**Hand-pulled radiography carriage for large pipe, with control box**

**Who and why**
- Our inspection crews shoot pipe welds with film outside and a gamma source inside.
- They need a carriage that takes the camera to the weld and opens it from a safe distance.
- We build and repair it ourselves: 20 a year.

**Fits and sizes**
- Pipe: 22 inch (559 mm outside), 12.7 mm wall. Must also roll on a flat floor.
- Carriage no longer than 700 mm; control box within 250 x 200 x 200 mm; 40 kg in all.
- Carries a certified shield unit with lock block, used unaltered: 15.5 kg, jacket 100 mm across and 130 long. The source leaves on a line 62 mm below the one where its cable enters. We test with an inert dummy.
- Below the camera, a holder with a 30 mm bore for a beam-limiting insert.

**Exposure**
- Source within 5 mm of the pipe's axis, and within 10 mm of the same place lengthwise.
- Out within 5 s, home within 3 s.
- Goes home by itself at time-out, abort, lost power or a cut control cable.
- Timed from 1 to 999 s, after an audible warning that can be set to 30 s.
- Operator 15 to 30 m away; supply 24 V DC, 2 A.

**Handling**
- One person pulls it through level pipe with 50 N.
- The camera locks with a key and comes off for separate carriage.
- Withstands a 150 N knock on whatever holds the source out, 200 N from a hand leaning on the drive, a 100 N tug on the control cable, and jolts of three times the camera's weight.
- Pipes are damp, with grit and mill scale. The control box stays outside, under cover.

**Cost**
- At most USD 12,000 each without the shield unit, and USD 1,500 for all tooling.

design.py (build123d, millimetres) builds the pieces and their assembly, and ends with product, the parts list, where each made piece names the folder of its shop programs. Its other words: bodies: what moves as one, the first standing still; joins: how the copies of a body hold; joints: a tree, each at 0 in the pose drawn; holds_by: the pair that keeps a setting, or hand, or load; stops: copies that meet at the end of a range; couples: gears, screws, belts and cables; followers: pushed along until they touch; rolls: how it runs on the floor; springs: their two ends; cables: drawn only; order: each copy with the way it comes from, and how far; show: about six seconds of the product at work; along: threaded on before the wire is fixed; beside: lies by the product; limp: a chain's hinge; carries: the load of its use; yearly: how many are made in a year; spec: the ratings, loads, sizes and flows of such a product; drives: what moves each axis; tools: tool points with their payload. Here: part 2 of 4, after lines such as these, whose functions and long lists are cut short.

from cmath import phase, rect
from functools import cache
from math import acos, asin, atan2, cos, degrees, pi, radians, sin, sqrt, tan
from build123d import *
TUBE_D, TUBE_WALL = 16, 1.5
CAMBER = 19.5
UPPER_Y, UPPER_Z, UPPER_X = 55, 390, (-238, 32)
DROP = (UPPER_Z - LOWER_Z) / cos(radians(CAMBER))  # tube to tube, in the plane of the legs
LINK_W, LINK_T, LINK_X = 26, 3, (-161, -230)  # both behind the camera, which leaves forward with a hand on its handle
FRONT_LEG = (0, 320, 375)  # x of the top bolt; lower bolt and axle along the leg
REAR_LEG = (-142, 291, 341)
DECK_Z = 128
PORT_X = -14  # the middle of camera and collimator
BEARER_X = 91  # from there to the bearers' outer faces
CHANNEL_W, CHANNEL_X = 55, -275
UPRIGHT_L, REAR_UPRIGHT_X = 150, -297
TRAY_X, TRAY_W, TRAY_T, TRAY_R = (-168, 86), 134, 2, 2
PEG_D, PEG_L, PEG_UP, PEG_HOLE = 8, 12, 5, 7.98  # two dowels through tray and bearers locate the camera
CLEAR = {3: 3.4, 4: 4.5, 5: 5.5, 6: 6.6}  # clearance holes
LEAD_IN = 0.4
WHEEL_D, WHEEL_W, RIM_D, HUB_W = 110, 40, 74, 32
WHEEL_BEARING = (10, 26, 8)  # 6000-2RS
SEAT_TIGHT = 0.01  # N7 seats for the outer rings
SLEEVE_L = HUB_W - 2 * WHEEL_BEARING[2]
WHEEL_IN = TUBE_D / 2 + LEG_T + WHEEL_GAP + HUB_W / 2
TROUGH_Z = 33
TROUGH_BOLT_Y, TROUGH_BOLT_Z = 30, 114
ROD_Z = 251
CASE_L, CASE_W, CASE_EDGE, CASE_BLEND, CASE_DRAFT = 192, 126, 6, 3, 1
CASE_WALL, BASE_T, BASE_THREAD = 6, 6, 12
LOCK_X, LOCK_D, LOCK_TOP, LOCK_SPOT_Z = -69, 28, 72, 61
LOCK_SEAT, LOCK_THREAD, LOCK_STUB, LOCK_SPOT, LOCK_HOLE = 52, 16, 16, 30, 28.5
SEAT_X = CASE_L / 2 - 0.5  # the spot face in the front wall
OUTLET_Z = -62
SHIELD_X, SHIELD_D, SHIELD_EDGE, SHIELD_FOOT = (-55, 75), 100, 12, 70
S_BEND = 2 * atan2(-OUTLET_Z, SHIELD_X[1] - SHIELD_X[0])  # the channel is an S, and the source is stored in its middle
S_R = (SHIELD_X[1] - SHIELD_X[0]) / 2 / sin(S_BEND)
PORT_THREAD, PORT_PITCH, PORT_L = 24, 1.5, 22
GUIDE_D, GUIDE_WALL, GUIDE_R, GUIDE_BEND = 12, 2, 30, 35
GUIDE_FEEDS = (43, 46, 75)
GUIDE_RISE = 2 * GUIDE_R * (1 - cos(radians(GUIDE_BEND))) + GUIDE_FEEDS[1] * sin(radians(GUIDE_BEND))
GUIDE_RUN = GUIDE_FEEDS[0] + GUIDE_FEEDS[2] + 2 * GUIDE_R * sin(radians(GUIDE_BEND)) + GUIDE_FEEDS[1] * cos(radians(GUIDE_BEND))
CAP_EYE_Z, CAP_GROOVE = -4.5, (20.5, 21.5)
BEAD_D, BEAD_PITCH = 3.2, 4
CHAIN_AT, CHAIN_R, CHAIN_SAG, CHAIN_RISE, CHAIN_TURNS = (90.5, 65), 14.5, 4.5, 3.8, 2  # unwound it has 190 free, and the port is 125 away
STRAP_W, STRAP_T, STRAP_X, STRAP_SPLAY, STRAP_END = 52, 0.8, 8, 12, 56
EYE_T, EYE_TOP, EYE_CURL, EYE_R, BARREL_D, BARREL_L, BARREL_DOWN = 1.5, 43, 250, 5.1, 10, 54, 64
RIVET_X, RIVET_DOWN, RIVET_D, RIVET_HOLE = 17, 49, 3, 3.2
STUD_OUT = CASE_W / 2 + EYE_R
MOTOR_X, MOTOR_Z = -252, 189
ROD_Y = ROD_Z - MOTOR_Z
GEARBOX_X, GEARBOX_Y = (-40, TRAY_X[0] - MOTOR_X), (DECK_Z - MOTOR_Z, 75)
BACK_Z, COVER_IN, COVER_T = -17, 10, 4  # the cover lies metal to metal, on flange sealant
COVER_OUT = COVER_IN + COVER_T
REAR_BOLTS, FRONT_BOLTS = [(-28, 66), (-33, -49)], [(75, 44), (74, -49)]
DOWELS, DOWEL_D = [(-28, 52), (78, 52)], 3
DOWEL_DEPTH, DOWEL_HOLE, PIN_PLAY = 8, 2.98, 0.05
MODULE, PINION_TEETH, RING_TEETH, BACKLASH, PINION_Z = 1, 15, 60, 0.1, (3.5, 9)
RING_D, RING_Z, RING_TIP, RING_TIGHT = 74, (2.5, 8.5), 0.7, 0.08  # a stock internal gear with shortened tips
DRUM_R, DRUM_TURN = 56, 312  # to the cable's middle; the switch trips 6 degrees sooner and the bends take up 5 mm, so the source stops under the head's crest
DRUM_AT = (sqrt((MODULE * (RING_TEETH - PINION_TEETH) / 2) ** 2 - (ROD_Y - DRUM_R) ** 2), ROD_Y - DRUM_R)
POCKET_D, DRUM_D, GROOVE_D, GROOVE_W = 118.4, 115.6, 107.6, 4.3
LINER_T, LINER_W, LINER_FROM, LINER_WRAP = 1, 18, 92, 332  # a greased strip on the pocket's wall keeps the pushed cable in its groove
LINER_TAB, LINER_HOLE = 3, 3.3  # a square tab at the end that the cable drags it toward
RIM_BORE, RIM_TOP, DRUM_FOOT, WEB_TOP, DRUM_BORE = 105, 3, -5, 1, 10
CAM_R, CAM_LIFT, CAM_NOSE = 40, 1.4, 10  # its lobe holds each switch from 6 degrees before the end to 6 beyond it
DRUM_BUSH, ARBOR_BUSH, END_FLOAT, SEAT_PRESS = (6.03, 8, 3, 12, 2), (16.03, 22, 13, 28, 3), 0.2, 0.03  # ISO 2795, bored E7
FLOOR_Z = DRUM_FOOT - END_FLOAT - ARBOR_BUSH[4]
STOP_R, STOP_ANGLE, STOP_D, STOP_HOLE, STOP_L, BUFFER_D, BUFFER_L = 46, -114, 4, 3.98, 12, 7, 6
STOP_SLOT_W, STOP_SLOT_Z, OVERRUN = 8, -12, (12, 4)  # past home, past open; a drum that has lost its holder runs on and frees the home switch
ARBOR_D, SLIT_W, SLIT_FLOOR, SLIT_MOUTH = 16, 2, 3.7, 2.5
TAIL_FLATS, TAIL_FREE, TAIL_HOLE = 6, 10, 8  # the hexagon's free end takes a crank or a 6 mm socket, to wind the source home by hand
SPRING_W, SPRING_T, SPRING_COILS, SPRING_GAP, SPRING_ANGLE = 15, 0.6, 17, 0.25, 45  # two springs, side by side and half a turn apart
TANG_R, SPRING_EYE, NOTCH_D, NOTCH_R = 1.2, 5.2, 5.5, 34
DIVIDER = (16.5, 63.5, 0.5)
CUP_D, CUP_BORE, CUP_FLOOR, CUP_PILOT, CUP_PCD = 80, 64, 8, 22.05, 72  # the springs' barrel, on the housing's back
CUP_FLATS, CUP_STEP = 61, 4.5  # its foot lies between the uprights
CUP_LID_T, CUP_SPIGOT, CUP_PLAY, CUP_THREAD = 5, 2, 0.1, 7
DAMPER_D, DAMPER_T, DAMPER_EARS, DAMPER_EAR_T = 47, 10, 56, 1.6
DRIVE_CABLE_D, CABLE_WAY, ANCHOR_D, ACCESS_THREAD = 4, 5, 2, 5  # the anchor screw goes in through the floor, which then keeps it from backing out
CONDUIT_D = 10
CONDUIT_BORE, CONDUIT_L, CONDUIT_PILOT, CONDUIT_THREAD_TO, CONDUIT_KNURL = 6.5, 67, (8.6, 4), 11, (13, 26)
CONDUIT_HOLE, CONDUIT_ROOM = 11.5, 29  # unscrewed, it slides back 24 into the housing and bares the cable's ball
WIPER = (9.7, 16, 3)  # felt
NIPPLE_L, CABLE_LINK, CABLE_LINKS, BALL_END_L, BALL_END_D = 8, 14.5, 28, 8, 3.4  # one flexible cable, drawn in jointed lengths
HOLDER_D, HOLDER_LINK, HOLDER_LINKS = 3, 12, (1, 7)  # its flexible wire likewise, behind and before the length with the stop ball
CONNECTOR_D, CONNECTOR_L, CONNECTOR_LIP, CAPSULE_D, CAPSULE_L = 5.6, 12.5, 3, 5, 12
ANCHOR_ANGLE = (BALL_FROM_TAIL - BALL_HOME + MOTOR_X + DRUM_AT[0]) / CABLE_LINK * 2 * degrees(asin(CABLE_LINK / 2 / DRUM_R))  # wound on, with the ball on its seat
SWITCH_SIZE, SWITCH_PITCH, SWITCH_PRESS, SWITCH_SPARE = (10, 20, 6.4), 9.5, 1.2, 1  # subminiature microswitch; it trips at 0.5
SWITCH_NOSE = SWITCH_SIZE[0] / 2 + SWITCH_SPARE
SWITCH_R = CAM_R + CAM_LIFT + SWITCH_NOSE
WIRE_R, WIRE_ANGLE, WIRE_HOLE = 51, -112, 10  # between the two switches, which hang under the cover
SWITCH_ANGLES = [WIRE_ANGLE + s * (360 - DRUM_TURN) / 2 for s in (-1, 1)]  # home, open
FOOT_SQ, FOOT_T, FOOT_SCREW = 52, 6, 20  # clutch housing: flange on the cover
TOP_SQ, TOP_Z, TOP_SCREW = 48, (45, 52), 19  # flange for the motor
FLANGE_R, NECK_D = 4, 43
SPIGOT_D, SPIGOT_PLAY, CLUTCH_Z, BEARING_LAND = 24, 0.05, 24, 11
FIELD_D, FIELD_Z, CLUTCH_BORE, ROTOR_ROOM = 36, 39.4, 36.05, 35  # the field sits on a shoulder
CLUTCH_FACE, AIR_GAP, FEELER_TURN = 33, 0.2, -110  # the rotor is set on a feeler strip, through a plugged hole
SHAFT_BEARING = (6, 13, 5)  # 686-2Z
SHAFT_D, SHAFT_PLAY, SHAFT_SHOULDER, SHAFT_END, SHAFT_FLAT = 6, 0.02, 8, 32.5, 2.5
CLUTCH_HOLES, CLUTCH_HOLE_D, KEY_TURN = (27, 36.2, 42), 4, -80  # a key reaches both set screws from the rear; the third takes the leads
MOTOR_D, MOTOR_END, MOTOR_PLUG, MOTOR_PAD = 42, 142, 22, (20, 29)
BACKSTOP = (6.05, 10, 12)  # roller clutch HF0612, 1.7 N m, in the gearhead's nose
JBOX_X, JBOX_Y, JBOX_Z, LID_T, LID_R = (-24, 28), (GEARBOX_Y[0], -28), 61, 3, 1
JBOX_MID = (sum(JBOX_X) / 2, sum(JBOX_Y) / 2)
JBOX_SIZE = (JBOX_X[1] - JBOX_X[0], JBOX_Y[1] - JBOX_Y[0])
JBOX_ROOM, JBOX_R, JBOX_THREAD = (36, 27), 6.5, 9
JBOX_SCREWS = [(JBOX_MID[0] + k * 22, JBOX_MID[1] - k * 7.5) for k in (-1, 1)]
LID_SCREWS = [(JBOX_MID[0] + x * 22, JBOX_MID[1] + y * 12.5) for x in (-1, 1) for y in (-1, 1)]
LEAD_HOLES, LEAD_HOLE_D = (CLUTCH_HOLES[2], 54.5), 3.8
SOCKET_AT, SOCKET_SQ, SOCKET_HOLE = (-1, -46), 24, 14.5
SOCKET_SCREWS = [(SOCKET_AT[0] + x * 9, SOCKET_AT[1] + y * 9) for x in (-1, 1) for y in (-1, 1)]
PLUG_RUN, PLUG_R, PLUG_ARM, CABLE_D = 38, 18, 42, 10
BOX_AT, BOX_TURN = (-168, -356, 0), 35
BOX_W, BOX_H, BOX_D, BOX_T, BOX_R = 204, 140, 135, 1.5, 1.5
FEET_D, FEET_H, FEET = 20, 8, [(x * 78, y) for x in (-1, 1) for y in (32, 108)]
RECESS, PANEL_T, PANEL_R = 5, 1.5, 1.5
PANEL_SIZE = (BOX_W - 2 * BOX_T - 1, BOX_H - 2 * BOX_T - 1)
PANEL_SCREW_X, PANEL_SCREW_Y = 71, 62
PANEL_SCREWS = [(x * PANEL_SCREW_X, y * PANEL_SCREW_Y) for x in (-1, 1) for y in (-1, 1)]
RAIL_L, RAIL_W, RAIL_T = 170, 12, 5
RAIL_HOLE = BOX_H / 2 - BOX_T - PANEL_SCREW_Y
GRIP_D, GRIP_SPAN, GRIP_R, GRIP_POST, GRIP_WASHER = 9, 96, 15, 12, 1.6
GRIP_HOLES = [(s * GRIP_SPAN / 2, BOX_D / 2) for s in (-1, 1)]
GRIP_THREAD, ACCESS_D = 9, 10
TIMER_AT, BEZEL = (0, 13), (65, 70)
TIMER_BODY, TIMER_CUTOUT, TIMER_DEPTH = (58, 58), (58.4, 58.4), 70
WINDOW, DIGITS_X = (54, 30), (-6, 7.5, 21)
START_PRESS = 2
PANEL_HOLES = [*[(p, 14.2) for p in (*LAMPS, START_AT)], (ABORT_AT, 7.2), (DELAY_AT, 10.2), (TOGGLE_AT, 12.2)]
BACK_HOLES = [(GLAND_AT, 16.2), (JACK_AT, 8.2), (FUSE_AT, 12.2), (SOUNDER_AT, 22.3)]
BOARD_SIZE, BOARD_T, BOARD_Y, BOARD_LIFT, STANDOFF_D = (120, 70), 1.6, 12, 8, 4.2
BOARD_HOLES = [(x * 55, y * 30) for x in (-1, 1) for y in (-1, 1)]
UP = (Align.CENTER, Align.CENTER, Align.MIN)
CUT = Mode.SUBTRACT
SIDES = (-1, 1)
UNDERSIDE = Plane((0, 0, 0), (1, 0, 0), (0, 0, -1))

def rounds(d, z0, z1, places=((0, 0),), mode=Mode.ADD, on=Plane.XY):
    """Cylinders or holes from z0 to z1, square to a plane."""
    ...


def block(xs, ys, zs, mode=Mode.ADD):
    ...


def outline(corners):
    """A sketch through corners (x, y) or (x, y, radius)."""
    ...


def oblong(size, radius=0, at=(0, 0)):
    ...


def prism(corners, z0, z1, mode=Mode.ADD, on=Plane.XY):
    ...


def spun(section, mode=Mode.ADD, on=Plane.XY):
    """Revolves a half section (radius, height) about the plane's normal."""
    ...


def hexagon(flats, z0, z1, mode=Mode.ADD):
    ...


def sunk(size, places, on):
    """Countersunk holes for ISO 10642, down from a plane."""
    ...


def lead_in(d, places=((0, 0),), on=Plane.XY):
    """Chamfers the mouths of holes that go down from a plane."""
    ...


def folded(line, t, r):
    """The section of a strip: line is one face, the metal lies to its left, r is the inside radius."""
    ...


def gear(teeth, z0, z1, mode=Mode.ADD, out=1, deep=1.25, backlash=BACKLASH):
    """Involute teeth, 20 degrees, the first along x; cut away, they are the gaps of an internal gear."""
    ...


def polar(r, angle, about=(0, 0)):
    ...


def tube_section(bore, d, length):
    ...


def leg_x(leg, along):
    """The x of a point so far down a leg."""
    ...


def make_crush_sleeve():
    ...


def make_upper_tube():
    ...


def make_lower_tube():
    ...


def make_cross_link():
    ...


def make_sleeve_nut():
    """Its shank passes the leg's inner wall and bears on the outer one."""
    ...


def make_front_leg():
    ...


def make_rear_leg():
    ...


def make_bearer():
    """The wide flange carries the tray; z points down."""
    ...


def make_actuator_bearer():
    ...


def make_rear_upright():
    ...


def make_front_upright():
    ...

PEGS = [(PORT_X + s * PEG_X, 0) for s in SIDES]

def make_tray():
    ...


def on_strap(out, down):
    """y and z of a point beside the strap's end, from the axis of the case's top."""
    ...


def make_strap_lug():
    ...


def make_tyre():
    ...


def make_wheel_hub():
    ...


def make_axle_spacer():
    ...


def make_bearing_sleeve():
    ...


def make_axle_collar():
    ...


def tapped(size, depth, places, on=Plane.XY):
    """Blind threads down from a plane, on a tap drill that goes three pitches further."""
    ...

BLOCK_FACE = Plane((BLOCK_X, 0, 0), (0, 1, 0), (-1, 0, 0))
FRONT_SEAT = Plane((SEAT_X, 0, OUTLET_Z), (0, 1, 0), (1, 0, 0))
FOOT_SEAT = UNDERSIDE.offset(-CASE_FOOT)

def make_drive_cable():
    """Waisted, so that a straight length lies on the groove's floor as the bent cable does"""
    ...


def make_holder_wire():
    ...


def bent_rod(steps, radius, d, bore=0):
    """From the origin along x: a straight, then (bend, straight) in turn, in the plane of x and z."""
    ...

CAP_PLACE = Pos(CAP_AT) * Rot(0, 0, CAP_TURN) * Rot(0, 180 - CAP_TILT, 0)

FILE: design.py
def make_keeper_chain():
    """Bead chain, whose beads swivel: one loop round the handle's front post, one through the cap's eye, and the length between them wound round the post."""
    def wound(angle, turns):
        x, y = polar(CHAIN_R, angle)
        return Vector(CHAIN_AT[0] + x, y, CHAIN_AT[1] + turns * CHAIN_RISE - CHAIN_SAG * x / CHAIN_R)

    eye = [(CAP_PLACE * Pos(0, y, CAP_EYE_Z - up)).position for y, up in ((8, 3.5), (5, 0.3), (0, 0), (-5, 0.3), (-8, 3.5), (-5, 6.7), (0, 7), (5, 6.7))]
    loop = [wound(a, CHAIN_TURNS + 0.8) for a in range(0, 360, 30)]
    tail = [loop[0], *[wound(a, a / 360 - 0.1) for a in range(360 * CHAIN_TURNS - 30, -1, -30)], eye[0]]
    with BuildPart() as chain:
        for points, closed in ((loop, True), (eye, True), (tail, False)):
            line = Edge.make_spline(points, periodic=closed)
            count = int(line.length / BEAD_PITCH)
            beads = [line @ (k / count) for k in range(count + 1)]
            with Locations(*beads[1:None if closed else -1]):
                Sphere(BEAD_D / 2)
            with Locations(*[Plane(a, z_dir=b - a) for a, b in zip(beads, beads[1:])]):
                Cylinder(0.5, line.length / count - 0.5, align=UP)
    return chain.part


# ---- Strap

def make_strap():
    inner, outer = CASE_W / 2, CASE_W / 2 + STRAP_T
    mirrored = lambda p: (-p[0], p[1])
    with BuildPart() as strap:
        with BuildSketch(Plane.YZ):
            with BuildLine():
                for r in (inner, outer):
                    ThreePointArc(on_strap(r, 0), (0, r), mirrored(on_strap(r, 0)))
                end = [on_strap(inner, 0), on_strap(inner, STRAP_END), on_strap(outer, STRAP_END), on_strap(outer, 0)]
                Polyline(*end)
                Polyline(*map(mirrored, end))
            make_face()
        extrude(amount=STRAP_W / 2, both=True)
        for s in SIDES:
            rounds(RIVET_HOLE, inner - 1, outer + 1, [(k * RIVET_X, s * RIVET_DOWN) for k in SIDES], CUT, Plane.XY.rotated((s * (STRAP_SPLAY - 90), 0, 0)))
    return strap.part


def make_strap_eye():
    """About the barrel's axis; y points out, z up along the strap."""
    r, leaf = EYE_R, BARREL_DOWN - EYE_TOP
    at = lambda radius, a: (-radius * cos(radians(a)), -radius * sin(radians(a)))
    with BuildPart() as eye:
        with BuildSketch(Plane.YZ):
            with BuildLine():
                for radius in (r, r + EYE_T):
                    ThreePointArc(at(radius, 0), at(radius, EYE_CURL / 2), at(radius, EYE_CURL))
                Line(at(r, EYE_CURL), at(r + EYE_T, EYE_CURL))
                Polyline((-r, 0), (-r, leaf), (-r - EYE_T, leaf), (-r - EYE_T, 0))
            make_face()
        extrude(amount=STRAP_W / 2, both=True)
        rounds(RIVET_HOLE, r - 1, r + 2, [(k * RIVET_X, BARREL_DOWN - RIVET_DOWN) for k in SIDES], CUT, Plane.XZ)
        rounds(CLEAR[6], -r - 2, 0, mode=CUT)
    return eye.part


def make_strap_barrel():
    r, half = BARREL_D / 2, BARREL_L / 2
    with BuildPart() as barrel:
        spun([(0, -half), (r - 0.5, -half), (r, 0.5 - half), (r, half - 0.5), (r - 0.5, half), (0, half)], on=Plane.YZ)
        rounds(6, -r, r, mode=CUT)
    return barrel.part


# ---- Actuator

GEARBOX = [(GEARBOX_X[i], GEARBOX_Y[j]) for i, j in ((0, 0), (1, 0), (1, 1), (0, 1))]
ROD_WALL = Plane((GEARBOX_X[1], ROD_Y, 0), (0, 1, 0), (1, 0, 0))
FOOT_SCREWS = [(x * FOOT_SCREW, y * FOOT_SCREW) for x in SIDES for y in SIDES]
TOP_SCREWS = [(x * TOP_SCREW, y * TOP_SCREW) for x in SIDES for y in SIDES]

STOP_SLOT = (STOP_ANGLE - DRUM_TURN - OVERRUN[1], STOP_ANGLE + OVERRUN[0])
NIPPLE_HALF = asin(NIPPLE_L / 2 / DRUM_R)
ANCHOR_AT = polar(DRUM_R * cos(NIPPLE_HALF), 90 + ANCHOR_ANGLE - degrees(NIPPLE_HALF))
ACCESS_AT = (DRUM_AT[0] + ANCHOR_AT[0], DRUM_AT[1] + ANCHOR_AT[1])
LINER_R = (POCKET_D - LINER_T) / 2
TAB_ANGLE = degrees(LINER_TAB / LINER_R)
TAB_AT, TAB_FLOOR = polar(LINER_R, LINER_FROM + TAB_ANGLE / 2, DRUM_AT), FLOOR_Z - LINER_TAB - 1
CUP_BOLTS = [(0, s * CUP_PCD / 2) for s in SIDES]
CUP_SCREWS = [polar(s * CUP_PCD / 2, SPRING_ANGLE + 90) for s in SIDES]
NOTCHES = [polar(s * NOTCH_R, SPRING_ANGLE) for s in SIDES]
DAMPER_SCREWS = [(s * DAMPER_EARS / 2, 0) for s in SIDES]
FLOOR_SCREWS = [(DRUM_AT[0] + x, DRUM_AT[1] + y) for x, y in CUP_BOLTS]
WIRE_AT = polar(WIRE_R, WIRE_ANGLE, DRUM_AT)
SWITCH_SCREWS = [polar(k * SWITCH_PITCH / 2, a + 90, polar(SWITCH_R + 2, a, DRUM_AT)) for a in SWITCH_ANGLES for k in SIDES]
CABLE_WAY_L = GEARBOX_X[1] - DRUM_AT[0] - 2


def make_gear_housing():
    """A round pocket for the drum, with the buffer's slot in its floor; the cable leaves it on a tangent."""
    with BuildPart() as housing:
        prism(GEARBOX, BACK_Z, COVER_IN)
        rounds(POCKET_D, FLOOR_Z, COVER_IN, [DRUM_AT], CUT)
        with BuildSketch(Plane.XY.offset(STOP_SLOT_Z)):
            with BuildLine(mode=Mode.PRIVATE):
                run = CenterArc(DRUM_AT, STOP_R, STOP_SLOT[0], STOP_SLOT[1] - STOP_SLOT[0])
            SlotArc(run, STOP_SLOT_W)
        extrude(amount=FLOOR_Z - STOP_SLOT_Z, dir=(0, 0, 1), mode=CUT)
        rounds(LINER_HOLE, TAB_FLOOR, COVER_IN, [TAB_AT], CUT)
        rounds(ARBOR_BUSH[1], BACK_Z, FLOOR_Z, [DRUM_AT], CUT)
        with Locations(Pos(*ACCESS_AT, BACK_Z) * UNDERSIDE.location):
            CounterSinkHole(ACCESS_THREAD / 2, 1.12 * ACCESS_THREAD, FLOOR_Z - BACK_Z, 90)
        rounds(6, BACK_Z, COVER_IN, REAR_BOLTS + FRONT_BOLTS, CUT)
        rounds(4, BACK_Z, FLOOR_Z, FLOOR_SCREWS, CUT)
        rounds(DOWEL_HOLE, COVER_IN - DOWEL_DEPTH, COVER_IN, DOWELS, CUT)
        rounds(DOWEL_D - 0.2, COVER_IN - DOWEL_DEPTH - 1, COVER_IN, DOWELS, CUT)
        for d, depth in ((CABLE_WAY, CABLE_WAY_L), (CONDUIT_HOLE, CONDUIT_ROOM), WIPER[1:]):
            rounds(d, -depth, 0, mode=CUT, on=ROD_WALL)
        lead_in(WIPER[1], on=ROD_WALL)
        lead_in(DOWEL_HOLE, DOWELS, Plane.XY.offset(COVER_IN))
        lead_in(ARBOR_BUSH[1], [DRUM_AT], Plane.XY.offset(FLOOR_Z))
    return housing.part


def make_pocket_liner():
    """An open ring, squeezed to go in; it begins on x, where the cable leaves the drum, and z = 0 stands on the pocket's floor."""
    with BuildPart() as liner:
        for foot, wrap in ((0, LINER_WRAP), (-LINER_TAB, TAB_ANGLE)):
            revolve(Plane.XZ * outline(oblong((LINER_T, LINER_W - foot), 0, (LINER_R, (LINER_W + foot) / 2))), Axis.Z, wrap)
    return liner.part


def make_gear_cover():
    with BuildPart() as cover:
        prism(GEARBOX, 0, COVER_T)
        rounds(CLEAR[6], 0, COVER_T, REAR_BOLTS + FRONT_BOLTS, CUT)
        rounds(DOWEL_D + PIN_PLAY, 0, COVER_T, DOWELS, CUT)
        rounds(DRUM_BUSH[1], 0, COVER_T, [DRUM_AT], CUT)
        rounds(SPIGOT_D, 0, COVER_T, mode=CUT)
        rounds(WIRE_HOLE, 0, COVER_T, [WIRE_AT], CUT)
        rounds(2, 0, COVER_T, SWITCH_SCREWS, CUT)
        sunk(4, [(x, -y) for x, y in FOOT_SCREWS + JBOX_SCREWS], UNDERSIDE)
        lead_in(DOWEL_D + PIN_PLAY, [(x, -y) for x, y in DOWELS], UNDERSIDE)
        lead_in(DRUM_BUSH[1], [(DRUM_AT[0], -DRUM_AT[1])], UNDERSIDE)
        lead_in(SPIGOT_D, on=Plane.XY.offset(COVER_T))
    return cover.part


KEY_SIDE, FEELER_SIDE = (Plane(Rot(0, 0, a) * Plane.XZ.location) for a in (KEY_TURN, FEELER_TURN))
PLUGGED = [(KEY_SIDE, CLUTCH_HOLES[0]), (KEY_SIDE, CLUTCH_HOLES[1]), (FEELER_SIDE, CLUTCH_FACE + AIR_GAP / 2)]
LEAD_GROOVE_Z = CLUTCH_HOLES[2] - CLUTCH_HOLE_D / 2
BEARING_Z = (COVER_IN, CLUTCH_Z - SHAFT_BEARING[2])


def make_clutch_housing():
    """Between cover and motor: two bearings for the pinion, and the clutch behind them."""
    seat, spigot = (SHAFT_BEARING[1] - SEAT_TIGHT) / 2, (SPIGOT_D - SPIGOT_PLAY) / 2
    first, second = BEARING_Z[0] + SHAFT_BEARING[2], BEARING_Z[1]
    with BuildPart() as housing:
        prism(oblong((FOOT_SQ, FOOT_SQ), FLANGE_R), COVER_OUT, COVER_OUT + FOOT_T)
        prism(oblong((TOP_SQ, TOP_SQ), FLANGE_R), *TOP_Z)
        rounds(NECK_D, COVER_OUT, TOP_Z[1])
        spun([(0, COVER_IN), (spigot - 0.5, COVER_IN), (spigot, COVER_IN + 0.5), (spigot, COVER_OUT), (0, COVER_OUT)])
        spun([(0, COVER_IN), (seat + 0.3, COVER_IN), (seat, COVER_IN + 0.3), (seat, first), (BEARING_LAND / 2, first), (BEARING_LAND / 2, second), (seat, second), (seat, CLUTCH_Z),
              (ROTOR_ROOM / 2, CLUTCH_Z), (ROTOR_ROOM / 2, FIELD_Z), (CLUTCH_BORE / 2, FIELD_Z), (CLUTCH_BORE / 2, TOP_Z[1] - 0.5), (CLUTCH_BORE / 2 + 0.5, TOP_Z[1]), (0, TOP_Z[1])], CUT)
        rounds(4, COVER_OUT, COVER_OUT + FOOT_T, FOOT_SCREWS, CUT)
        rounds(4, *TOP_Z, TOP_SCREWS, CUT)
        rounds(CLUTCH_HOLE_D, LEAD_GROOVE_Z, TOP_Z[1], [(0, -FIELD_D / 2)], CUT)  # the field's leads go down this groove with it
        for plane, z in (*PLUGGED, (Plane.XZ, CLUTCH_HOLES[2])):
            rounds(CLUTCH_HOLE_D, CLUTCH_BORE / 2 - 2, NECK_D / 2, [(0, z)], CUT, plane)
    return housing.part


def make_pinion():
    r = (SHAFT_D - SHAFT_PLAY) / 2
    with BuildPart() as pinion:
        gear(PINION_TEETH, *PINION_Z)
        spun([(0, PINION_Z[0]), (SHAFT_SHOULDER / 2, PINION_Z[0]), (SHAFT_SHOULDER / 2, COVER_IN), (r, COVER_IN), (r, SHAFT_END - 0.5), (r - 0.5, SHAFT_END), (0, SHAFT_END)])
        block((-r, r), (-r - 1, -SHAFT_FLAT), (CLUTCH_Z, SHAFT_END), CUT)
    return pinion.part


LOBE_HALF = degrees(acos((CAM_R - CAM_NOSE) / (CAM_R + CAM_LIFT - CAM_NOSE)))
LOBE = [polar(CAM_R, SWITCH_ANGLES[0] - LOBE_HALF), (*polar(CAM_R / cos(radians(LOBE_HALF)), SWITCH_ANGLES[0]), CAM_NOSE), polar(CAM_R, SWITCH_ANGLES[0] + LOBE_HALF)]
RING_SIDE = Plane(Rot(0, 0, SWITCH_ANGLES[0] - 90) * Plane.XZ.location)  # opposite the lobe
RING_SCREW_Z = sum(RING_Z) / 2
STOP_AT = polar(STOP_R, STOP_ANGLE)
LOBE_LEAD_IN = [(CAM_R, RING_Z[1]), (CAM_R + CAM_LIFT + 0.3, RING_Z[1] - CAM_LIFT - 0.3)]  # it pushes a plunger back as the cover goes on


def make_drum():
    """A groove for one turn of cable; the wall round the ring gear is the switches' cam."""
    r, root, groove, seat = DRUM_D / 2, GROOVE_D / 2, GROOVE_W / 2, (RING_D - RING_TIGHT) / 2
    with BuildPart() as drum:
        spun([(0, DRUM_FOOT), (r, DRUM_FOOT), (r, -groove), (root, -groove), (root, groove), (r, groove), (r, RIM_TOP), (RIM_BORE / 2, RIM_TOP), (RIM_BORE / 2, WEB_TOP), (0, WEB_TOP)])
        rounds(2 * CAM_R, WEB_TOP, RING_Z[1])
        prism([(0, 0), *LOBE], WEB_TOP, RING_Z[1])
        spun([*LOBE_LEAD_IN, (LOBE_LEAD_IN[1][0], RING_Z[1])], CUT)
        spun([(0, RING_Z[0]), (seat, RING_Z[0]), (seat, RING_Z[1] - LEAD_IN), (seat + LEAD_IN, RING_Z[1]), (0, RING_Z[1])], CUT)
        rounds(DRUM_BORE, DRUM_FOOT, RING_Z[0], mode=CUT)
        lead_in(DRUM_BORE, on=UNDERSIDE.offset(-DRUM_FOOT))
        rounds(STOP_HOLE, DRUM_FOOT, WEB_TOP, [STOP_AT], CUT)
        rounds(ANCHOR_D, DRUM_FOOT, RIM_TOP, [ANCHOR_AT], CUT)
        rounds(3, seat - 1, CAM_R, [(0, RING_SCREW_Z)], CUT, RING_SIDE)
    return drum.part


def make_ring_gear():
    with BuildPart() as ring_gear:
        rounds(RING_D, *RING_Z)
        gear(RING_TEETH, *RING_Z, CUT, 1.25, RING_TIP, -BACKLASH)
    return ring_gear.part


CUP_IN = BACK_Z - CUP_FLOOR
DIVIDER_Z = CUP_IN - SPRING_W - 2 * SPRING_GAP - DIVIDER[2]
SPRING_Z = [z - SPRING_GAP - SPRING_W for z in (CUP_IN, DIVIDER_Z)]
CUP_RIM = SPRING_Z[1] - SPRING_GAP - CUP_SPIGOT
CUP_OUT = CUP_RIM - CUP_LID_T
DRUM_SHAFT_Z = (CUP_OUT - DAMPER_T - TAIL_FREE, COVER_IN + DRUM_BUSH[2])
ARBOR_Z, THRUST_Z = SPRING_Z[1], COVER_IN - DRUM_BUSH[4] - END_FLOAT
TAIL_CHAMFER = [(TAIL_FLATS / 2 - LEAD_IN, DRUM_SHAFT_Z[0]), (TAIL_FLATS / 2 + 0.6, DRUM_SHAFT_Z[0] + LEAD_IN + 0.6)]


def make_drum_shaft():
    """Each spring's tang lies in a slit of the arbor, whose mouth is eased for its bend; the tail drives the damper."""
    r, seat, arbor, (tail, top) = (SHAFT_D - SHAFT_PLAY) / 2, (DRUM_BORE + SEAT_PRESS) / 2, (ARBOR_D - SHAFT_PLAY) / 2, DRUM_SHAFT_Z
    half, mouth = SLIT_W / 2, ARBOR_D / 2 - SLIT_MOUTH
    slit = [(0, SLIT_FLOOR), (half, SLIT_FLOOR), (half, mouth + half), (SLIT_MOUTH, ARBOR_D / 2), (0, ARBOR_D / 2)]
    with BuildPart() as shaft:
        hexagon(TAIL_FLATS, tail, ARBOR_Z)
        spun([*TAIL_CHAMFER, (TAIL_CHAMFER[1][0], tail)], CUT)
        spun([(0, ARBOR_Z), (arbor - LEAD_IN, ARBOR_Z), (arbor, ARBOR_Z + LEAD_IN), (arbor, DRUM_FOOT), (seat, DRUM_FOOT), (seat, THRUST_Z - LEAD_IN),
              (seat - LEAD_IN, THRUST_Z), (r, THRUST_Z), (r, top - LEAD_IN), (r - LEAD_IN, top), (0, top)])
        for s in SIDES:
            prism([(s * out, y) for y, out in slit[1:-1]] + [(s * out, -y) for y, out in slit[-2:0:-1]], ARBOR_Z, CUP_IN, CUT)
            spun(slit, CUT, Plane((0, 0, CUP_IN), (0, 1, 0), (s, 0, 0)))
    return shaft.part


def make_return_spring():
    """A flat spiral, as it lies at home: the annealed tang in the arbor, the rolled eye in the barrel's wall."""
    first, last, wall = ARBOR_D / 2 + 0.05, CUP_BORE / 2 - SPRING_T - 0.1, SLIT_W / 2
    step, leaves = (last - first) / SPRING_COILS / 2, degrees(asin((wall + TANG_R) / (first - TANG_R)))
    knee = polar(first - TANG_R, leaves)
    with BuildPart() as spring:
        with BuildSketch():
            with BuildLine():
                for t in (0, SPRING_T):
                    turns = [((-1) ** k * (first + t + k * step), 0) for k in range(1, 2 * SPRING_COILS + 1)]
                    tang = Line((SLIT_FLOOR + 0.2, wall - t), (knee[0], wall - t))
                    bend = TangentArc(tang @ 1, polar(first + t, leaves), tangent=tang % 1)
                    TangentArc(bend @ 1, turns[0], tangent=bend % 1)
                    for a, b in zip(turns, turns[1:]):
                        ThreePointArc(a, ((a[0] + b[0]) / 2, (a[0] - b[0]) / 2), b)
                Line((SLIT_FLOOR + 0.2, wall), (SLIT_FLOOR + 0.2, wall - SPRING_T))
                Line((last, 0), (last + SPRING_T, 0))
            make_face()
        extrude(amount=SPRING_W, dir=(0, 0, 1))
        rounds(SPRING_EYE, 0, SPRING_W, [(NOTCH_R, 0)])
        rounds(SPRING_EYE - 2 * SPRING_T, 0, SPRING_W, [(NOTCH_R, 0)], CUT)
    return spring.part


def make_spring_divider():
    return ring(*DIVIDER)


def make_spring_barrel():
    """It is centred by the end of the arbor's bush, and shuts the coils in all round."""
    with BuildPart() as barrel:
        rounds(CUP_D, CUP_RIM, BACK_Z)
        rounds(CUP_BORE, CUP_RIM, CUP_IN, mode=CUT)
        rounds(CUP_PILOT, CUP_IN, BACK_Z, mode=CUT)
        lead_in(CUP_BORE, on=UNDERSIDE.offset(-CUP_RIM))
        lead_in(CUP_PILOT, on=Plane.XY.offset(BACK_Z))
        rounds(NOTCH_D, CUP_RIM, CUP_IN, NOTCHES, CUT)
        rounds(CLEAR[4], CUP_RIM, BACK_Z, CUP_BOLTS, CUT)
        tapped(3, CUP_THREAD, [(x, -y) for x, y in CUP_SCREWS], UNDERSIDE.offset(-CUP_RIM))
        for s in SIDES:
            block((s * CUP_FLATS / 2, s * CUP_D), (-CUP_D, CUP_D), (BACK_Z - CUP_STEP, BACK_Z), CUT)
    return barrel.part


CUP_LID_SECTION = [((CUP_BORE - CUP_PLAY) / 2 - LEAD_IN, CUP_RIM + CUP_SPIGOT), ((CUP_BORE - CUP_PLAY) / 2, CUP_RIM + CUP_SPIGOT - LEAD_IN),
                   ((CUP_BORE - CUP_PLAY) / 2, CUP_RIM), (CUP_D / 2, CUP_RIM), (CUP_D / 2, CUP_OUT)]


def make_barrel_lid():
    """It carries the damper."""
    with BuildPart() as lid:
        spun([(TAIL_HOLE / 2, CUP_RIM + CUP_SPIGOT), *CUP_LID_SECTION, (TAIL_HOLE / 2, CUP_OUT)])
        rounds(CLEAR[4], CUP_OUT, CUP_RIM, CUP_BOLTS, CUT)
        rounds(CLEAR[3], CUP_OUT, CUP_RIM, CUP_SCREWS, CUT)
        rounds(4, CUP_OUT, CUP_RIM + CUP_SPIGOT, DAMPER_SCREWS, CUT)
    return lid.part


def make_damper_case():
    """z = 0 lies on the barrel's lid."""
    with BuildPart() as case:
        prism(oblong((DAMPER_EARS + 10, 10), 4.9), -DAMPER_EAR_T, 0)
        spun([(0, 0), (DAMPER_D / 2, 0), (DAMPER_D / 2, -DAMPER_T, 1.5), (0, -DAMPER_T)])
        rounds(12.06, -DAMPER_T, 0, mode=CUT)
        rounds(DAMPER_D - 6.8, -6.1, -3.9, mode=CUT)
        rounds(CLEAR[4], -DAMPER_EAR_T, 0, DAMPER_SCREWS, CUT)
    return case.part


def make_damper_rotor():
    """The freewheel in its hub, which lets the drum pay out undamped, is left out"""
    with BuildPart() as rotor:
        rounds(12, -DAMPER_T, -0.5)
        rounds(DAMPER_D - 7, -6, -4)
        hexagon(TAIL_FLATS + PIN_PLAY, -DAMPER_T, 0, CUT)
    return rotor.part


CONDUIT_NOSE = [(CONDUIT_PILOT[0] / 2 - LEAD_IN, 0), (CONDUIT_PILOT[0] / 2, LEAD_IN), (CONDUIT_PILOT[0] / 2, CONDUIT_PILOT[1]), (CONDUIT_D / 2, CONDUIT_PILOT[1] + 0.7)]


def make_conduit():
    """The bright tube from actuator to camera; z = 0 is its nose, which is screwed by its knurl onto the inlet's floor."""
    r, bore = CONDUIT_D / 2, CONDUIT_BORE / 2
    with BuildPart() as conduit:
        spun([(bore, 0), *CONDUIT_NOSE, (r, CONDUIT_L - LEAD_IN), (r - LEAD_IN, CONDUIT_L), (bore, CONDUIT_L)])
        lead_in(CONDUIT_BORE, on=Plane.XY.offset(CONDUIT_L))
        lead_in(CONDUIT_BORE, on=UNDERSIDE)
    return conduit.part


def make_junction_box():
    with BuildPart() as box:
        prism(oblong(JBOX_SIZE, 0, JBOX_MID), COVER_OUT, JBOX_Z)
        prism(oblong(JBOX_ROOM, JBOX_R, JBOX_MID), COVER_OUT, JBOX_Z, CUT)
        tapped(3, JBOX_THREAD, LID_SCREWS, Plane.XY.offset(JBOX_Z))
        tapped(4, JBOX_THREAD + 1, [(x, -y) for x, y in JBOX_SCREWS], UNDERSIDE.offset(-COVER_OUT))
        rounds(LEAD_HOLE_D, -JBOX_Y[1], 5 - JBOX_Y[1], [(0, z) for z in LEAD_HOLES], CUT, Plane.XZ)
    return box.part


def make_junction_lid():
    with BuildPart() as lid:
        prism(oblong(JBOX_SIZE, LID_R, JBOX_MID), 0, LID_T)
        rounds(CLEAR[3], 0, LID_T, LID_SCREWS, CUT)
        rounds(3, 0, LID_T, SOCKET_SCREWS, CUT)
        rounds(SOCKET_HOLE, 0, LID_T, [SOCKET_AT], CUT)
    return lid.part


def make_gearmotor():
    """Planetary gearhead behind a square flange, with a flat pad on top; motor can; ribbed end bell with a slotted plug."""
    face, r, bell, plug = TOP_Z[1], MOTOR_D / 2, MOTOR_END - 7, MOTOR_PLUG / 2
    with BuildPart() as motor:
        prism(oblong((TOP_SQ, TOP_SQ), FLANGE_R), face, face + 5)
        spun([(0, face - 2), (FIELD_D / 2, face - 2), (FIELD_D / 2, face + 1), (r + 1, face + 1), (r + 1, face + 22), (r + 0.3, face + 22), (r + 0.3, face + 24), (r + 1.2, face + 24),
              (r + 1.2, face + 30), (r, face + 31), (r, bell, 1.5), (plug + 2, bell + 1), (plug + 1, MOTOR_END - 1.5), (plug, MOTOR_END - 1.5), (plug, MOTOR_END, 0.6), (0, MOTOR_END)])
        for a in (35, 125, 215, 305):
            prism([(plug, bell - 1), (r - 0.5, bell - 1), (r - 0.5, bell + 1), (plug + 1, MOTOR_END - 1.8), (plug, MOTOR_END - 1.8)], -1.5, 1.5, on=Plane(Rot(0, 0, a) * Plane.XZ.location))
        for a in (0, 180):  # tie screws
            spun([(0, bell - 1), (2.6, bell - 1), (2.6, bell + 2.6, 1), (0, bell + 2.6)], on=Plane(Rot(0, 0, a - 10) * Pos(17, 0)))
        for a in range(0, 360, 90):  # ribs of the gearhead
            prism(oblong((6, 14), 1.5, (r - 0.5, 0)), face + 4, face + 19, on=Plane(Rot(0, 0, a)))
        prism(oblong(MOTOR_PAD, 2, (0, face + MOTOR_PAD[1] / 2)), -TOP_SQ / 2, -r / 2, on=Plane.XZ)
        block((-r, r), (-0.6, 0.6), (MOTOR_END - 1.2, MOTOR_END), CUT)
        rounds(CLEAR[4], face, face + 5, TOP_SCREWS, CUT)
        rounds(BACKSTOP[0], face - 2, face + 20, mode=CUT)
        rounds(BACKSTOP[1], face - 2, face - 2 + BACKSTOP[2], mode=CUT)
    return motor.part


def make_motor_shaft():
    with BuildPart() as shaft:
        rounds(SHAFT_D, SHAFT_END + 1, TOP_Z[1] + 20)
        block((-3, 3), (-4, -SHAFT_FLAT), (SHAFT_END, TOP_Z[1] - 4), CUT)
    return shaft.part


def make_clutch_field():
    with BuildPart() as field:
        spun([(6.05, FIELD_Z), (FIELD_D / 2, FIELD_Z), (FIELD_D / 2, TOP_Z[1] - 2), (6.05, TOP_Z[1] - 2)])
    return field.part


def clutch_hub(section, screw_z):
    with BuildPart() as hub:
        spun(section)
        rounds(3, 1, CLUTCH_BORE / 2, [(0, screw_z)], CUT, Plane.XZ)
    return hub.part


def make_clutch_rotor():
    face, back = CLUTCH_FACE + AIR_GAP, FIELD_Z - AIR_GAP
    return clutch_hub([(3, face), (17, face), (17, back), (6, back), (6, TOP_Z[1] - 2.5), (3, TOP_Z[1] - 2.5)], CLUTCH_HOLES[1])


def make_clutch_armature():
    return clutch_hub([(3, CLUTCH_Z), (4, CLUTCH_Z), (4, CLUTCH_Z + 0.5), (8, CLUTCH_Z + 0.5), (8, 30), (17, 30), (17, CLUTCH_FACE), (3, CLUTCH_FACE)], CLUTCH_HOLES[0])


def make_limit_switch():
    """The plunger looks along x."""
    depth, length, thick = SWITCH_SIZE
    with BuildPart() as switch:
        block((-depth / 2, depth / 2), (-length / 2, length / 2), (0, thick))
        for y in (-7, 7):
            block((-depth / 2 - 2, -depth / 2), (y - 0.3, y + 0.3), (2, 4.4))
        rounds(2.4, 0, thick, [(-2, k * SWITCH_PITCH / 2) for k in SIDES], CUT)
        rounds(2.5, -0.5, depth / 2, [(0, thick / 2)], CUT, Plane.YZ)
    return switch.part


def make_switch_plunger():
    with BuildPart() as plunger:
        spun([(0, 0), (1.2, 0), (1.2, SWITCH_NOSE, 1.1), (0, SWITCH_NOSE)], on=Plane(Pos(0, 0, SWITCH_SIZE[2] / 2) * Plane.YZ.location))
    return plunger.part


def make_socket():
    """Circular connector, 8 poles, with a square flange; keyed."""
    with BuildPart() as socket:
        prism(oblong((SOCKET_SQ, SOCKET_SQ), 2.5), 0, 2)
        rounds(14, -8, 0)
        rounds(19, 2, 15)
        rounds(14, 6, 15, mode=CUT)
        block((-1, 1), (6, 8), (6, 15))
        rounds(3.2, 0, 2, [(x - SOCKET_AT[0], y - SOCKET_AT[1]) for x, y in SOCKET_SCREWS], CUT)
    return socket.part

def make_elbow_plug():
    """Coupling ring, 90 degree backshell and cable clamp; it lies along x before it is placed."""
    arm = Plane((PLUG_RUN + PLUG_R, 0, 0), (1, 0, 0), (0, 0, 1))
    with BuildPart() as plug:
        add(Pos(18, 0, 0) * bent_rod((PLUG_RUN - 18, 90, 4), PLUG_R, 17))
        spun([(9.5, 6), (13, 6), (13, 20, 1), (10.5, 20), (10.5, 30, 1), (0, 30), (0, 15), (9.5, 15)], on=Plane.YZ)
        spun([(0, PLUG_ARM - 22), (11, PLUG_ARM - 22, 1), (11, PLUG_ARM - 12), (9, PLUG_ARM - 12), (9, PLUG_ARM), (0, PLUG_ARM)], on=arm)
        prism(oblong((12, 27), 3), PLUG_ARM - 12, PLUG_ARM - 2, on=arm)
        rounds(5, -8, 8, [(y, PLUG_ARM - 7) for y in (-10, 10)], on=Plane.YZ.offset(PLUG_RUN + PLUG_R))
        rounds(CABLE_D, PLUG_ARM - 12, PLUG_ARM, mode=CUT, on=arm)
    return plug.part


# ---- Timer box

def make_box_shell():
    """Top and sides; the floor is welded in between them."""
    half = BOX_W / 2
    with BuildPart() as shell:
        prism(folded([(half, 0), (half, BOX_H), (-half, BOX_H), (-half, 0)], BOX_T, BOX_R), -BOX_D, 0, on=Plane.XZ)
        rounds(CLEAR[5], BOX_H - BOX_T, BOX_H, GRIP_HOLES, CUT)
    return shell.part


def make_box_floor():
    with BuildPart() as floor:
        prism(oblong((BOX_W - 2 * BOX_T, BOX_D), 0, (0, BOX_D / 2)), 0, BOX_T)
        rounds(ACCESS_D, 0, BOX_T, GRIP_HOLES, CUT)
    return floor.part


def make_panel_rail():
    with BuildPart() as rail:
        block((-RAIL_L / 2, RAIL_L / 2), (0, RAIL_T), (0, RAIL_W))
        rounds(4, -RAIL_T, 0, [(s * PANEL_SCREW_X, RAIL_HOLE) for s in SIDES], CUT, Plane.XZ)
    return rail.part


def panel(holes):
    """z = 0 is the outer face."""
    prism(oblong(PANEL_SIZE, PANEL_R), -PANEL_T, 0)
    rounds(CLEAR[4], -PANEL_T, 0, PANEL_SCREWS, CUT)
    for at, d in holes:
        rounds(d, -PANEL_T, 0, [at], CUT)


def make_front_panel():
    with BuildPart() as front:
        panel(PANEL_HOLES)
        prism(oblong(TIMER_CUTOUT, 0, TIMER_AT), -PANEL_T, 0, CUT)
    return front.part


STANDOFFS = [(x, BOARD_Y + y) for x, y in BOARD_HOLES]


def make_back_panel():
    with BuildPart() as back:
        panel(BACK_HOLES)
        rounds(STANDOFF_D, -PANEL_T, 0, STANDOFFS, CUT)
    return back.part


GRIP_STEPS = (GRIP_POST, 90, GRIP_SPAN - 2 * GRIP_R, 90, GRIP_POST)


def make_box_handle():
    with BuildPart() as handle:
        add(bent_rod(GRIP_STEPS, GRIP_R, GRIP_D))
        tapped(5, GRIP_THREAD, [(0, 0), (0, -GRIP_SPAN)], Plane((0, 0, 0), (0, 1, 0), (-1, 0, 0)))
    return handle.part


def make_timer_board():
    with BuildPart() as board:
        prism(oblong(BOARD_SIZE), 0, BOARD_T)
        rounds(3.2, 0, BOARD_T, BOARD_HOLES, CUT)
    return board.part


def tags(z, xs=(-3, 3), y=0):
    """Solder tags behind a panel part."""
    for x in xs:
        block((x - 1, x + 1), (y - 0.25, y + 0.25), (z - 5, z))


def make_preset_timer():
    (w, h), t = TIMER_BODY, PANEL_T
    with BuildPart() as timer:
        prism(oblong(BEZEL, 5), 0, 4)
        chamfer(timer.faces().sort_by(Axis.Z)[-1].edges(), 1)
        prism(oblong(TIMER_BODY, 1), -TIMER_DEPTH, 0)
        for s in SIDES:  # spring catches
            prism([(s * (w / 2 - 1), -t), (s * (w / 2 + 0.7), -t), (s * (w / 2 - 1), -t - 14)], -5, 5, on=Plane.XZ)
        prism(oblong(WINDOW, 0, (2, 0)), 3, 4, CUT)
        block((-22, -12), (-14, 14), (2, 3), CUT)
        for x in DIGITS_X:
            block((x + 1.5, x + 4.5), (-14.5, 14.5), (-28, 3), CUT)
            block((x - 3.5, x + 1.5), (-4.5, 4.5), (0, 3), CUT)
        tags(-TIMER_DEPTH, (-9, -3, 3, 9), 20)
    return timer.part


def make_thumbwheel():
    """A toothed rim beside the figure's window."""
    with BuildPart() as wheel:
        prism([(r * cos(radians(a + turn)), r * sin(radians(a + turn)) - 9) for a in range(0, 360, 36) for r, turn in ((12, -12), (14.4, -4), (14.4, 4), (12, 12))], 1.7, 4.3, on=Plane.YZ)
        block((-3.5, 1.7), (-4.5, 4.5), (0, 2.5))
    return wheel.part


def make_unit_plate():
    with BuildPart() as plate:
        block((-22, -12), (-14, 14), (2, 3))
    return plate.part


def panel_part(section, lugs=(-3, 3)):
    with BuildPart() as part:
        spun(section)
        tags(min(c[1] for c in section), lugs)
    return part.part


def make_lamp_holder():
    return panel_part([(0, -26), (5.5, -26), (5.5, -12), (7, -12), (7, 0), (8.3, 0), (8.3, 4, 1), (6.5, 4), (6.5, -2), (0, -2)])


def make_lens():
    with BuildPart() as lens:
        spun([(0, -2), (6.5, -2), (6.5, 11, 6), (0, 11)])
    return lens.part


def make_start_switch():
    return panel_part([(0, -26), (6, -26), (6, -12), (7, -12), (7, 0), (9.7, 0), (9.7, 4, 1.5), (6, 4), (3.55, 3), (3.55, -2), (5, -2), (5, -4 - START_PRESS), (0, -4 - START_PRESS)])


def make_start_button():
    with BuildPart() as button:
        spun([(0, -4), (4.9, -4), (4.9, -2), (3.5, -2), (3.5, 7, 1.5), (0, 7)])
    return button.part


def make_abort_button():
    return panel_part([(0, -16), (5, -16), (5, -PANEL_T), (3.5, -PANEL_T), (3.5, 4), (2, 4), (2, 8, 1), (0, 8)])


def make_delay_adjuster():
    with BuildPart() as pot:
        add(panel_part([(0, -14), (12, -14), (12, -PANEL_T), (5, -PANEL_T), (5, 7), (3.2, 7), (3.2, 10), (0, 10)]))
        block((-4, 4), (-0.5, 0.5), (8.5, 10), CUT)
    return pot.part


def make_power_switch():
    with BuildPart() as switch:
        block((-7, 7), (-12, 12), (-18, -PANEL_T))
        rounds(12, -PANEL_T, 8)
        spun([(0, -2), (1.4, -2), (2.3, 18, 2), (0, 18)], on=Plane(Pos(0, 0, 7) * Rot(17, 0, 0)))
        tags(-18)
    return switch.part


def make_fuse_holder():
    return panel_part([(0, -28), (5.5, -28), (5.5, -10), (6, -10), (6, 0), (7.5, 0), (7.5, 3), (6, 3), (6, 9, 1), (0, 9)])


def make_sounder():
    return panel_part([(0, -22), (10, -22), (10, -12), (11, -12), (11, 0), (14, 0), (14, 5, 1.5), (2.5, 5), (2.5, 0), (0, 0)])


def make_supply_socket():
    with BuildPart() as jack:
        spun([(0, -9), (3.25, -9), (3.25, -8), (4, -8), (4, 0), (5, 0), (5, 2), (2.85, 2), (2.85, -7), (1, -7), (1, 1), (0, 1)])
        for x in (-2.5, 2.5):
            block((x - 0.25, x + 0.25), (-1, 1), (-13, -9))
    return jack.part


def make_gland():
    with BuildPart() as gland:
        hexagon(19, 0, 3.5)
        spun([(0, -8), (8, -8), (8, 1), (7.6, 1), (7.6, 5.5), (10.6, 5.5), (10.6, 19.5), (7.6, 25), (0, 25)])
        rounds(10, -8, 25, mode=CUT)
    return gland.part


# ---- Standard parts

HEX_HEAD = {6: (10, 4), 8: (13, 5.3), 10: (16, 6.4)}


def ring(bore, d, length):
    with BuildPart() as part:
        spun(tube_section(bore, d, length))
    return part.part


def shank(d, length):
    spun([(0, -length), (0.4 * d, -length), (d / 2, 0.1 * d - length), (d / 2, 0), (0, 0)])


def hex_head(flats, height):
    hexagon(flats, 0, height)
    corner, cut = flats / sqrt(3), flats * 0.06
    for z, way in ((0, 1), (height, -1)):
        spun([(flats / 2 - 0.05, z), (corner + 0.1, z), (corner + 0.1, z + way * cut * 1.2)], CUT)


@cache
def hex_bolt(d, length):
    with BuildPart() as bolt:
        hex_head(*HEX_HEAD[d])
        shank(d, length)
    return bolt.part


@cache
def nut(d, flats, height):
    with BuildPart() as part:
        hex_head(flats, height)
        rounds(d, 0, height, mode=CUT)
    return part.part


@cache
def lock_nut(d, flats, height, overall):
    with BuildPart() as part:
        hex_head(flats, height)
        spun([(0, height), (0.47 * flats, height), (0.4 * flats, overall), (0, overall)])
        rounds(d, 0, overall, mode=CUT)
    return part.part


@cache
def cap_screw(d, length):
    with BuildPart() as screw:
        rounds({2: 3.8, 3: 5.5, 4: 7, 6: 10}[d], 0, d)
        shank(d, length)
        hexagon({2: 1.5, 3: 2.5, 4: 3, 6: 5}[d], d / 2, d, CUT)
    return screw.part


@cache
def pan_screw(d, length):
    head, height = {3: (5.6, 2.4), 4: (8, 3.1), 5: (9.5, 3.7), 6: (12, 4.6)}[d]
    with BuildPart() as screw:
        spun([(0, 0), (head / 2, 0), (head / 2, height, 0.6 * height), (0, height)])
        shank(d, length)
        for arm in ((0.45 * d, 0.1 * d), (0.1 * d, 0.45 * d)):
            block((-arm[0], arm[0]), (-arm[1], arm[1]), (height / 2, height), CUT)
    return screw.part


def slotted_screw(d, length):
    with BuildPart() as screw:
        spun([(0, 0), (d, 0), (d, 0.6 * d, 0.4 * d), (0, 0.6 * d)])
        shank(d, length)
        block((-d, d), (-0.8, 0.8), (0.35 * d, d), CUT)
    return screw.part


@cache
def sunk_screw(d, length):
    with BuildPart() as screw:
        spun([(0, 0), (1.12 * d, 0), (d / 2, -0.62 * d), (0, -0.62 * d)])
        shank(d, length)
        hexagon({3: 2, 4: 2.5, 5: 3, 6: 4}[d], -0.4 * d, 0, CUT)
    return screw.part


@cache
def stud(d, length, socket=0):
    with BuildPart() as part:
        shank(d, length)
        if socket:
            hexagon(socket, -length / 2, 0, CUT)
    return part.part


def dowel(d, length):
    c = d / 10
    with BuildPart() as pin:
        spun([(0, 0), (d / 2 - c, 0), (d / 2, c), (d / 2, length - c), (d / 2 - c, length), (0, length)])
    return pin.part


def rivet(grip):
    with BuildPart() as part:
        spun([(0, 1.8), (2.6, 1.8, 1.7), (2.6, 0), (RIVET_D / 2, 0), (RIVET_D / 2, -grip), (2.6, -grip), (2.6, -grip - 1.8, 1.7), (0, -grip - 1.8)])
    return part.part


def bush(bore, d, length, flange, t):
    """The flange stands on z = 0."""
    with BuildPart() as part:
        spun([(bore / 2, -length), (d / 2 - 0.3, -length), (d / 2, 0.3 - length), (d / 2, 0), (flange / 2, 0), (flange / 2, t), (bore / 2, t)])
    return part.part


def bearing(bore, d, width):
    """Inner and outer ring."""
    race = bore + 0.32 * (d - bore)
    return ring(bore, race, width), ring(race + 0.06, d, width)


def blanking_plug(hole):
    with BuildPart() as plug:
        spun([(0, -3), (hole / 2 - 0.3, -3), (hole / 2 + 0.2, -2.5), (hole / 2 + 0.2, 0), (hole / 2 + 1.5, 0), (hole / 2 + 1.5, 1.2, 0.8), (0, 1.2)])
    return plug.part


def rubber_foot(d, height):
    with BuildPart() as foot:
        spun([(0, 0), (d / 2, 0), (0.42 * d, -height), (0, -height)])
    return foot.part


# ---- Places

def side(s):
    """On an upper tube: z points out of the legs' plane; s * y runs down it."""
    return Plane((0, s * UPPER_Y, UPPER_Z), (1, 0, 0), (0, s * cos(radians(CAMBER)), sin(radians(CAMBER)))).location


def on_leg(s, leg, along=0, out=0):
    return side(s) * Pos(leg_x(leg, along), s * along * DROP / leg[1], out)


def leg_place(s, leg):
    return on_leg(s, leg, 0, -TUBE_D / 2) * Rot(0, 0, degrees(atan2(s * DROP, leg_x(leg, leg[1]) - leg[0])))


def strap_end(s, down, out=STUD_OUT):
    """y points out from the case, z up along the strap."""
    return CAMERA * Pos(STRAP_X, 0, 0) * Rot(0, 0, 90 - 90 * s) * Rot(STRAP_SPLAY, 0, 0) * Pos(0, out, -down)


FLIP, TO_X, TO_Y = Rot(180, 0, 0), Rot(0, 90, 0), Rot(-90, 0, 0)
LEGS = [(s, leg) for leg in (FRONT_LEG, REAR_LEG) for s in SIDES]
WHEELS = [on_leg(s, leg, leg[2], -WHEEL_IN) for s, leg in LEGS]
FRAME_BOLTS = [on_leg(s, leg) for s, leg in LEGS] + [on_leg(s, leg, leg[1]) for s, leg in LEGS]
ACROSS = Plane((0, 0, DECK_Z), (0, 1, 0), (0, 0, -1)).location  # x across the frame, y forward, z down
TROUGH = Pos(PORT_X, 0, TROUGH_Z)
TROUGH_BOLTS = [Pos(PORT_X, y * TROUGH_BOLT_Y, TROUGH_BOLT_Z) * Rot(0, x * 90, 0) for x in SIDES for y in SIDES]
CAMERA = Pos(PORT_X, 0, ROD_Z)
UNDER = CAMERA * FOOT_SEAT.location * Pos(0, 0, BASE_T)
LOCK = CAMERA * Pos(LOCK_X, 0, LOCK_SEAT)
PORT = CAMERA * FRONT_SEAT.location
GUIDE = CAMERA * Pos(SEAT_X + PORT_L, 0, OUTLET_Z)
GUIDE_END = GUIDE * Pos(GUIDE_RUN, 0, GUIDE_RISE) * TO_X
ACT = Plane((MOTOR_X, 0, MOTOR_Z), (1, 0, 0), (0, -1, 0)).location
SHAFT = ACT * Rot(0, 0, KEY_TURN)
DRUM = ACT * Pos(*DRUM_AT)
ARBOR = DRUM * Rot(0, 0, SPRING_ANGLE)
SPRINGS = [ARBOR * Rot(0, 0, a) * Pos(0, 0, z) for a, z in zip((0, 180), SPRING_Z)]
MESH = degrees(atan2(-DRUM_AT[1], -DRUM_AT[0]))
INLET = CAMERA * BLOCK_FACE.location
SWITCHES = [DRUM * Rot(0, 0, a + 180) * Pos(-SWITCH_R, 0, COVER_IN - SWITCH_SIZE[2]) for a in SWITCH_ANGLES]
SOCKET = ACT * Pos(*SOCKET_AT, JBOX_Z + LID_T)
PLUG = SOCKET * Rot(0, -90, 0)
BOX = Pos(BOX_AT) * Rot(0, 0, BOX_TURN) * Pos(0, 0, FEET_H)
FRONT = BOX * Plane((0, RECESS, BOX_H / 2), (1, 0, 0), (0, -1, 0)).location
BACK = BOX * Plane((0, BOX_D - RECESS, BOX_H / 2), (-1, 0, 0), (0, 1, 0)).location
BOARD = BACK * Pos(0, BOARD_Y, -BOARD_LIFT) * Rot(0, 180, 0)
TIMER = FRONT * Pos(*TIMER_AT)
BEHIND = Pos(0, 0, -PANEL_T) * FLIP

# The cable's way from the top of the drum to the guide's tip, as (length, curvature); points of its plane are x + z j.
TRACK = [(PORT_X + SHIELD_X[0] - MOTOR_X - DRUM_AT[0], 0), (S_R * S_BEND, -1 / S_R), (S_R * S_BEND, 1 / S_R), (SEAT_X + PORT_L - SHIELD_X[1] + GUIDE_FEEDS[0], 0),
         (GUIDE_R * radians(GUIDE_BEND), 1 / GUIDE_R), (GUIDE_FEEDS[1], 0), (GUIDE_R * radians(GUIDE_BEND), -1 / GUIDE_R), (GUIDE_FEEDS[2], 0)]
LENGTHS = [NIPPLE_L, *[CABLE_LINK] * CABLE_LINKS, BALL_END_L, CONNECTOR_L, *[HOLDER_LINK] * (sum(HOLDER_LINKS) + 1), CAPSULE_L]


def on_track(s):
    """The point so far along the way; what lies before its start is wound on the drum."""
    at, heading = complex(MOTOR_X + DRUM_AT[0], ROD_Z), 1
    for length, curvature in TRACK if s > 0 else [(0, -1 / DRUM_R)]:
        step = min(s, length)
        turn = rect(1, curvature * step)
        at += heading * ((turn - 1) / (1j * curvature) if curvature else step)
        heading, s = heading * turn, s - step
    return at


def cable_joints(turn):
    """Where the lengths of cable and holder meet when the drum has turned so far."""
    marks = [DRUM_R * radians(turn - ANCHOR_ANGLE)]
    for length in LENGTHS:
        s = marks[-1] + length
        for _ in range(4):
            s += length - abs(on_track(s) - on_track(marks[-1]))
        marks.append(s)
    return [on_track(s) for s in marks]


def cable_bends(turn):
    """The angle about y between each length and the one before it."""
    joints = cable_joints(turn)
    return [-degrees(phase((c - b) / (b - a))) for a, b, c in zip(joints, joints[1:], joints[2:])]


STORED = cable_joints(0)
LINKS = [Pos(a.real, 0, a.imag) * Rot(0, 90 - degrees(phase(b - a)), 0) for a, b in zip(STORED, STORED[1:])]
CABLE_PLACES, (BALL_END, CONNECTOR, *HOLDER_PLACES, CAPSULE) = LINKS[1:CABLE_LINKS + 1], LINKS[CABLE_LINKS + 1:]
STOP_BALL = HOLDER_PLACES.pop(HOLDER_LINKS[0])

if __name__ == "__main__":
    upper_tube, lower_tube, cross_link, bearer = make_upper_tube(), make_lower_tube(), make_cross_link(), make_bearer()
    front_leg, rear_leg, strap_lug, strap_eye, strap_barrel = make_front_leg(), make_rear_leg(), make_strap_lug(), make_strap_eye(), make_strap_barrel()
    tyre, wheel_hub, axle_spacer, bearing_sleeve, axle_collar = make_tyre(), make_wheel_hub(), make_axle_spacer(), make_bearing_sleeve(), make_axle_collar()
    wheel_inner, wheel_outer = bearing(*WHEEL_BEARING)
    shaft_inner, shaft_outer = bearing(*SHAFT_BEARING)
    limit_switch, switch_plunger, panel_rail = make_limit_switch(), make_switch_plunger(), make_panel_rail()
    lamp_holder, lens, thumbwheel, return_spring = make_lamp_holder(), make_lens(), make_thumbwheel(), make_return_spring()
    crush_sleeve, sleeve_nut, drive_cable, holder_wire = make_crush_sleeve(), make_sleeve_nut(), make_drive_cable(), make_holder_wire()
    wheel_bearings = [w * Pos(0, 0, z) for w in WHEELS for z in (SLEEVE_L / 2, -HUB_W / 2)]
    assembly = Compound(children=[
        *[side(s) * Pos(0, s * DROP) * lower_tube for s in SIDES],  # Lower tube
        *[Pos(PORT_X + s * BEARER_X, 0, 0) * Rot(0, 0, 90 + 90 * s) * ACROSS * bearer for s in SIDES],  # Bearer
        Pos(CHANNEL_X, 0, 0) * ACROSS * make_actuator_bearer(),  # Actuator bearer-1
        Pos(0, 0, DECK_Z) * make_tray(),  # Tray-1
        *[Pos(x, y, DECK_Z + TRAY_T + PEG_UP - PEG_L) * dowel(PEG_D, PEG_L) for x, y in PEGS],  # Camera dowel
        *[CAMERA * Pos(STRAP_X, 0, 0) * Rot(0, 0, 90 - 90 * s) * strap_lug for s in SIDES],  # Strap lug
        Pos(REAR_UPRIGHT_X, -BACK_Z, DECK_Z) * make_rear_upright(),  # Rear upright-1
        Pos(TRAY_X[0], -BACK_Z, DECK_Z + UPRIGHT_L) * Rot(0, 180, 0) * make_front_upright(),  # Front upright-1
        *[side(s) * upper_tube for s in SIDES],  # Upper tube
        *[Pos(x, 0, UPPER_Z) * Plane.YZ.location * cross_link for x in LINK_X],  # Cross link
        *[leg_place(s, FRONT_LEG) * front_leg for s in SIDES],  # Front leg
        *[leg_place(s, REAR_LEG) * rear_leg for s in SIDES],  # Rear leg
        *[at * Pos(0, 0, -TUBE_D / 2) * crush_sleeve for at in FRAME_BOLTS],  # Crush sleeve
        *[at * Pos(0, 0, TUBE_D / 2) * hex_bolt(8, 35) for at in FRAME_BOLTS],  # Frame bolt
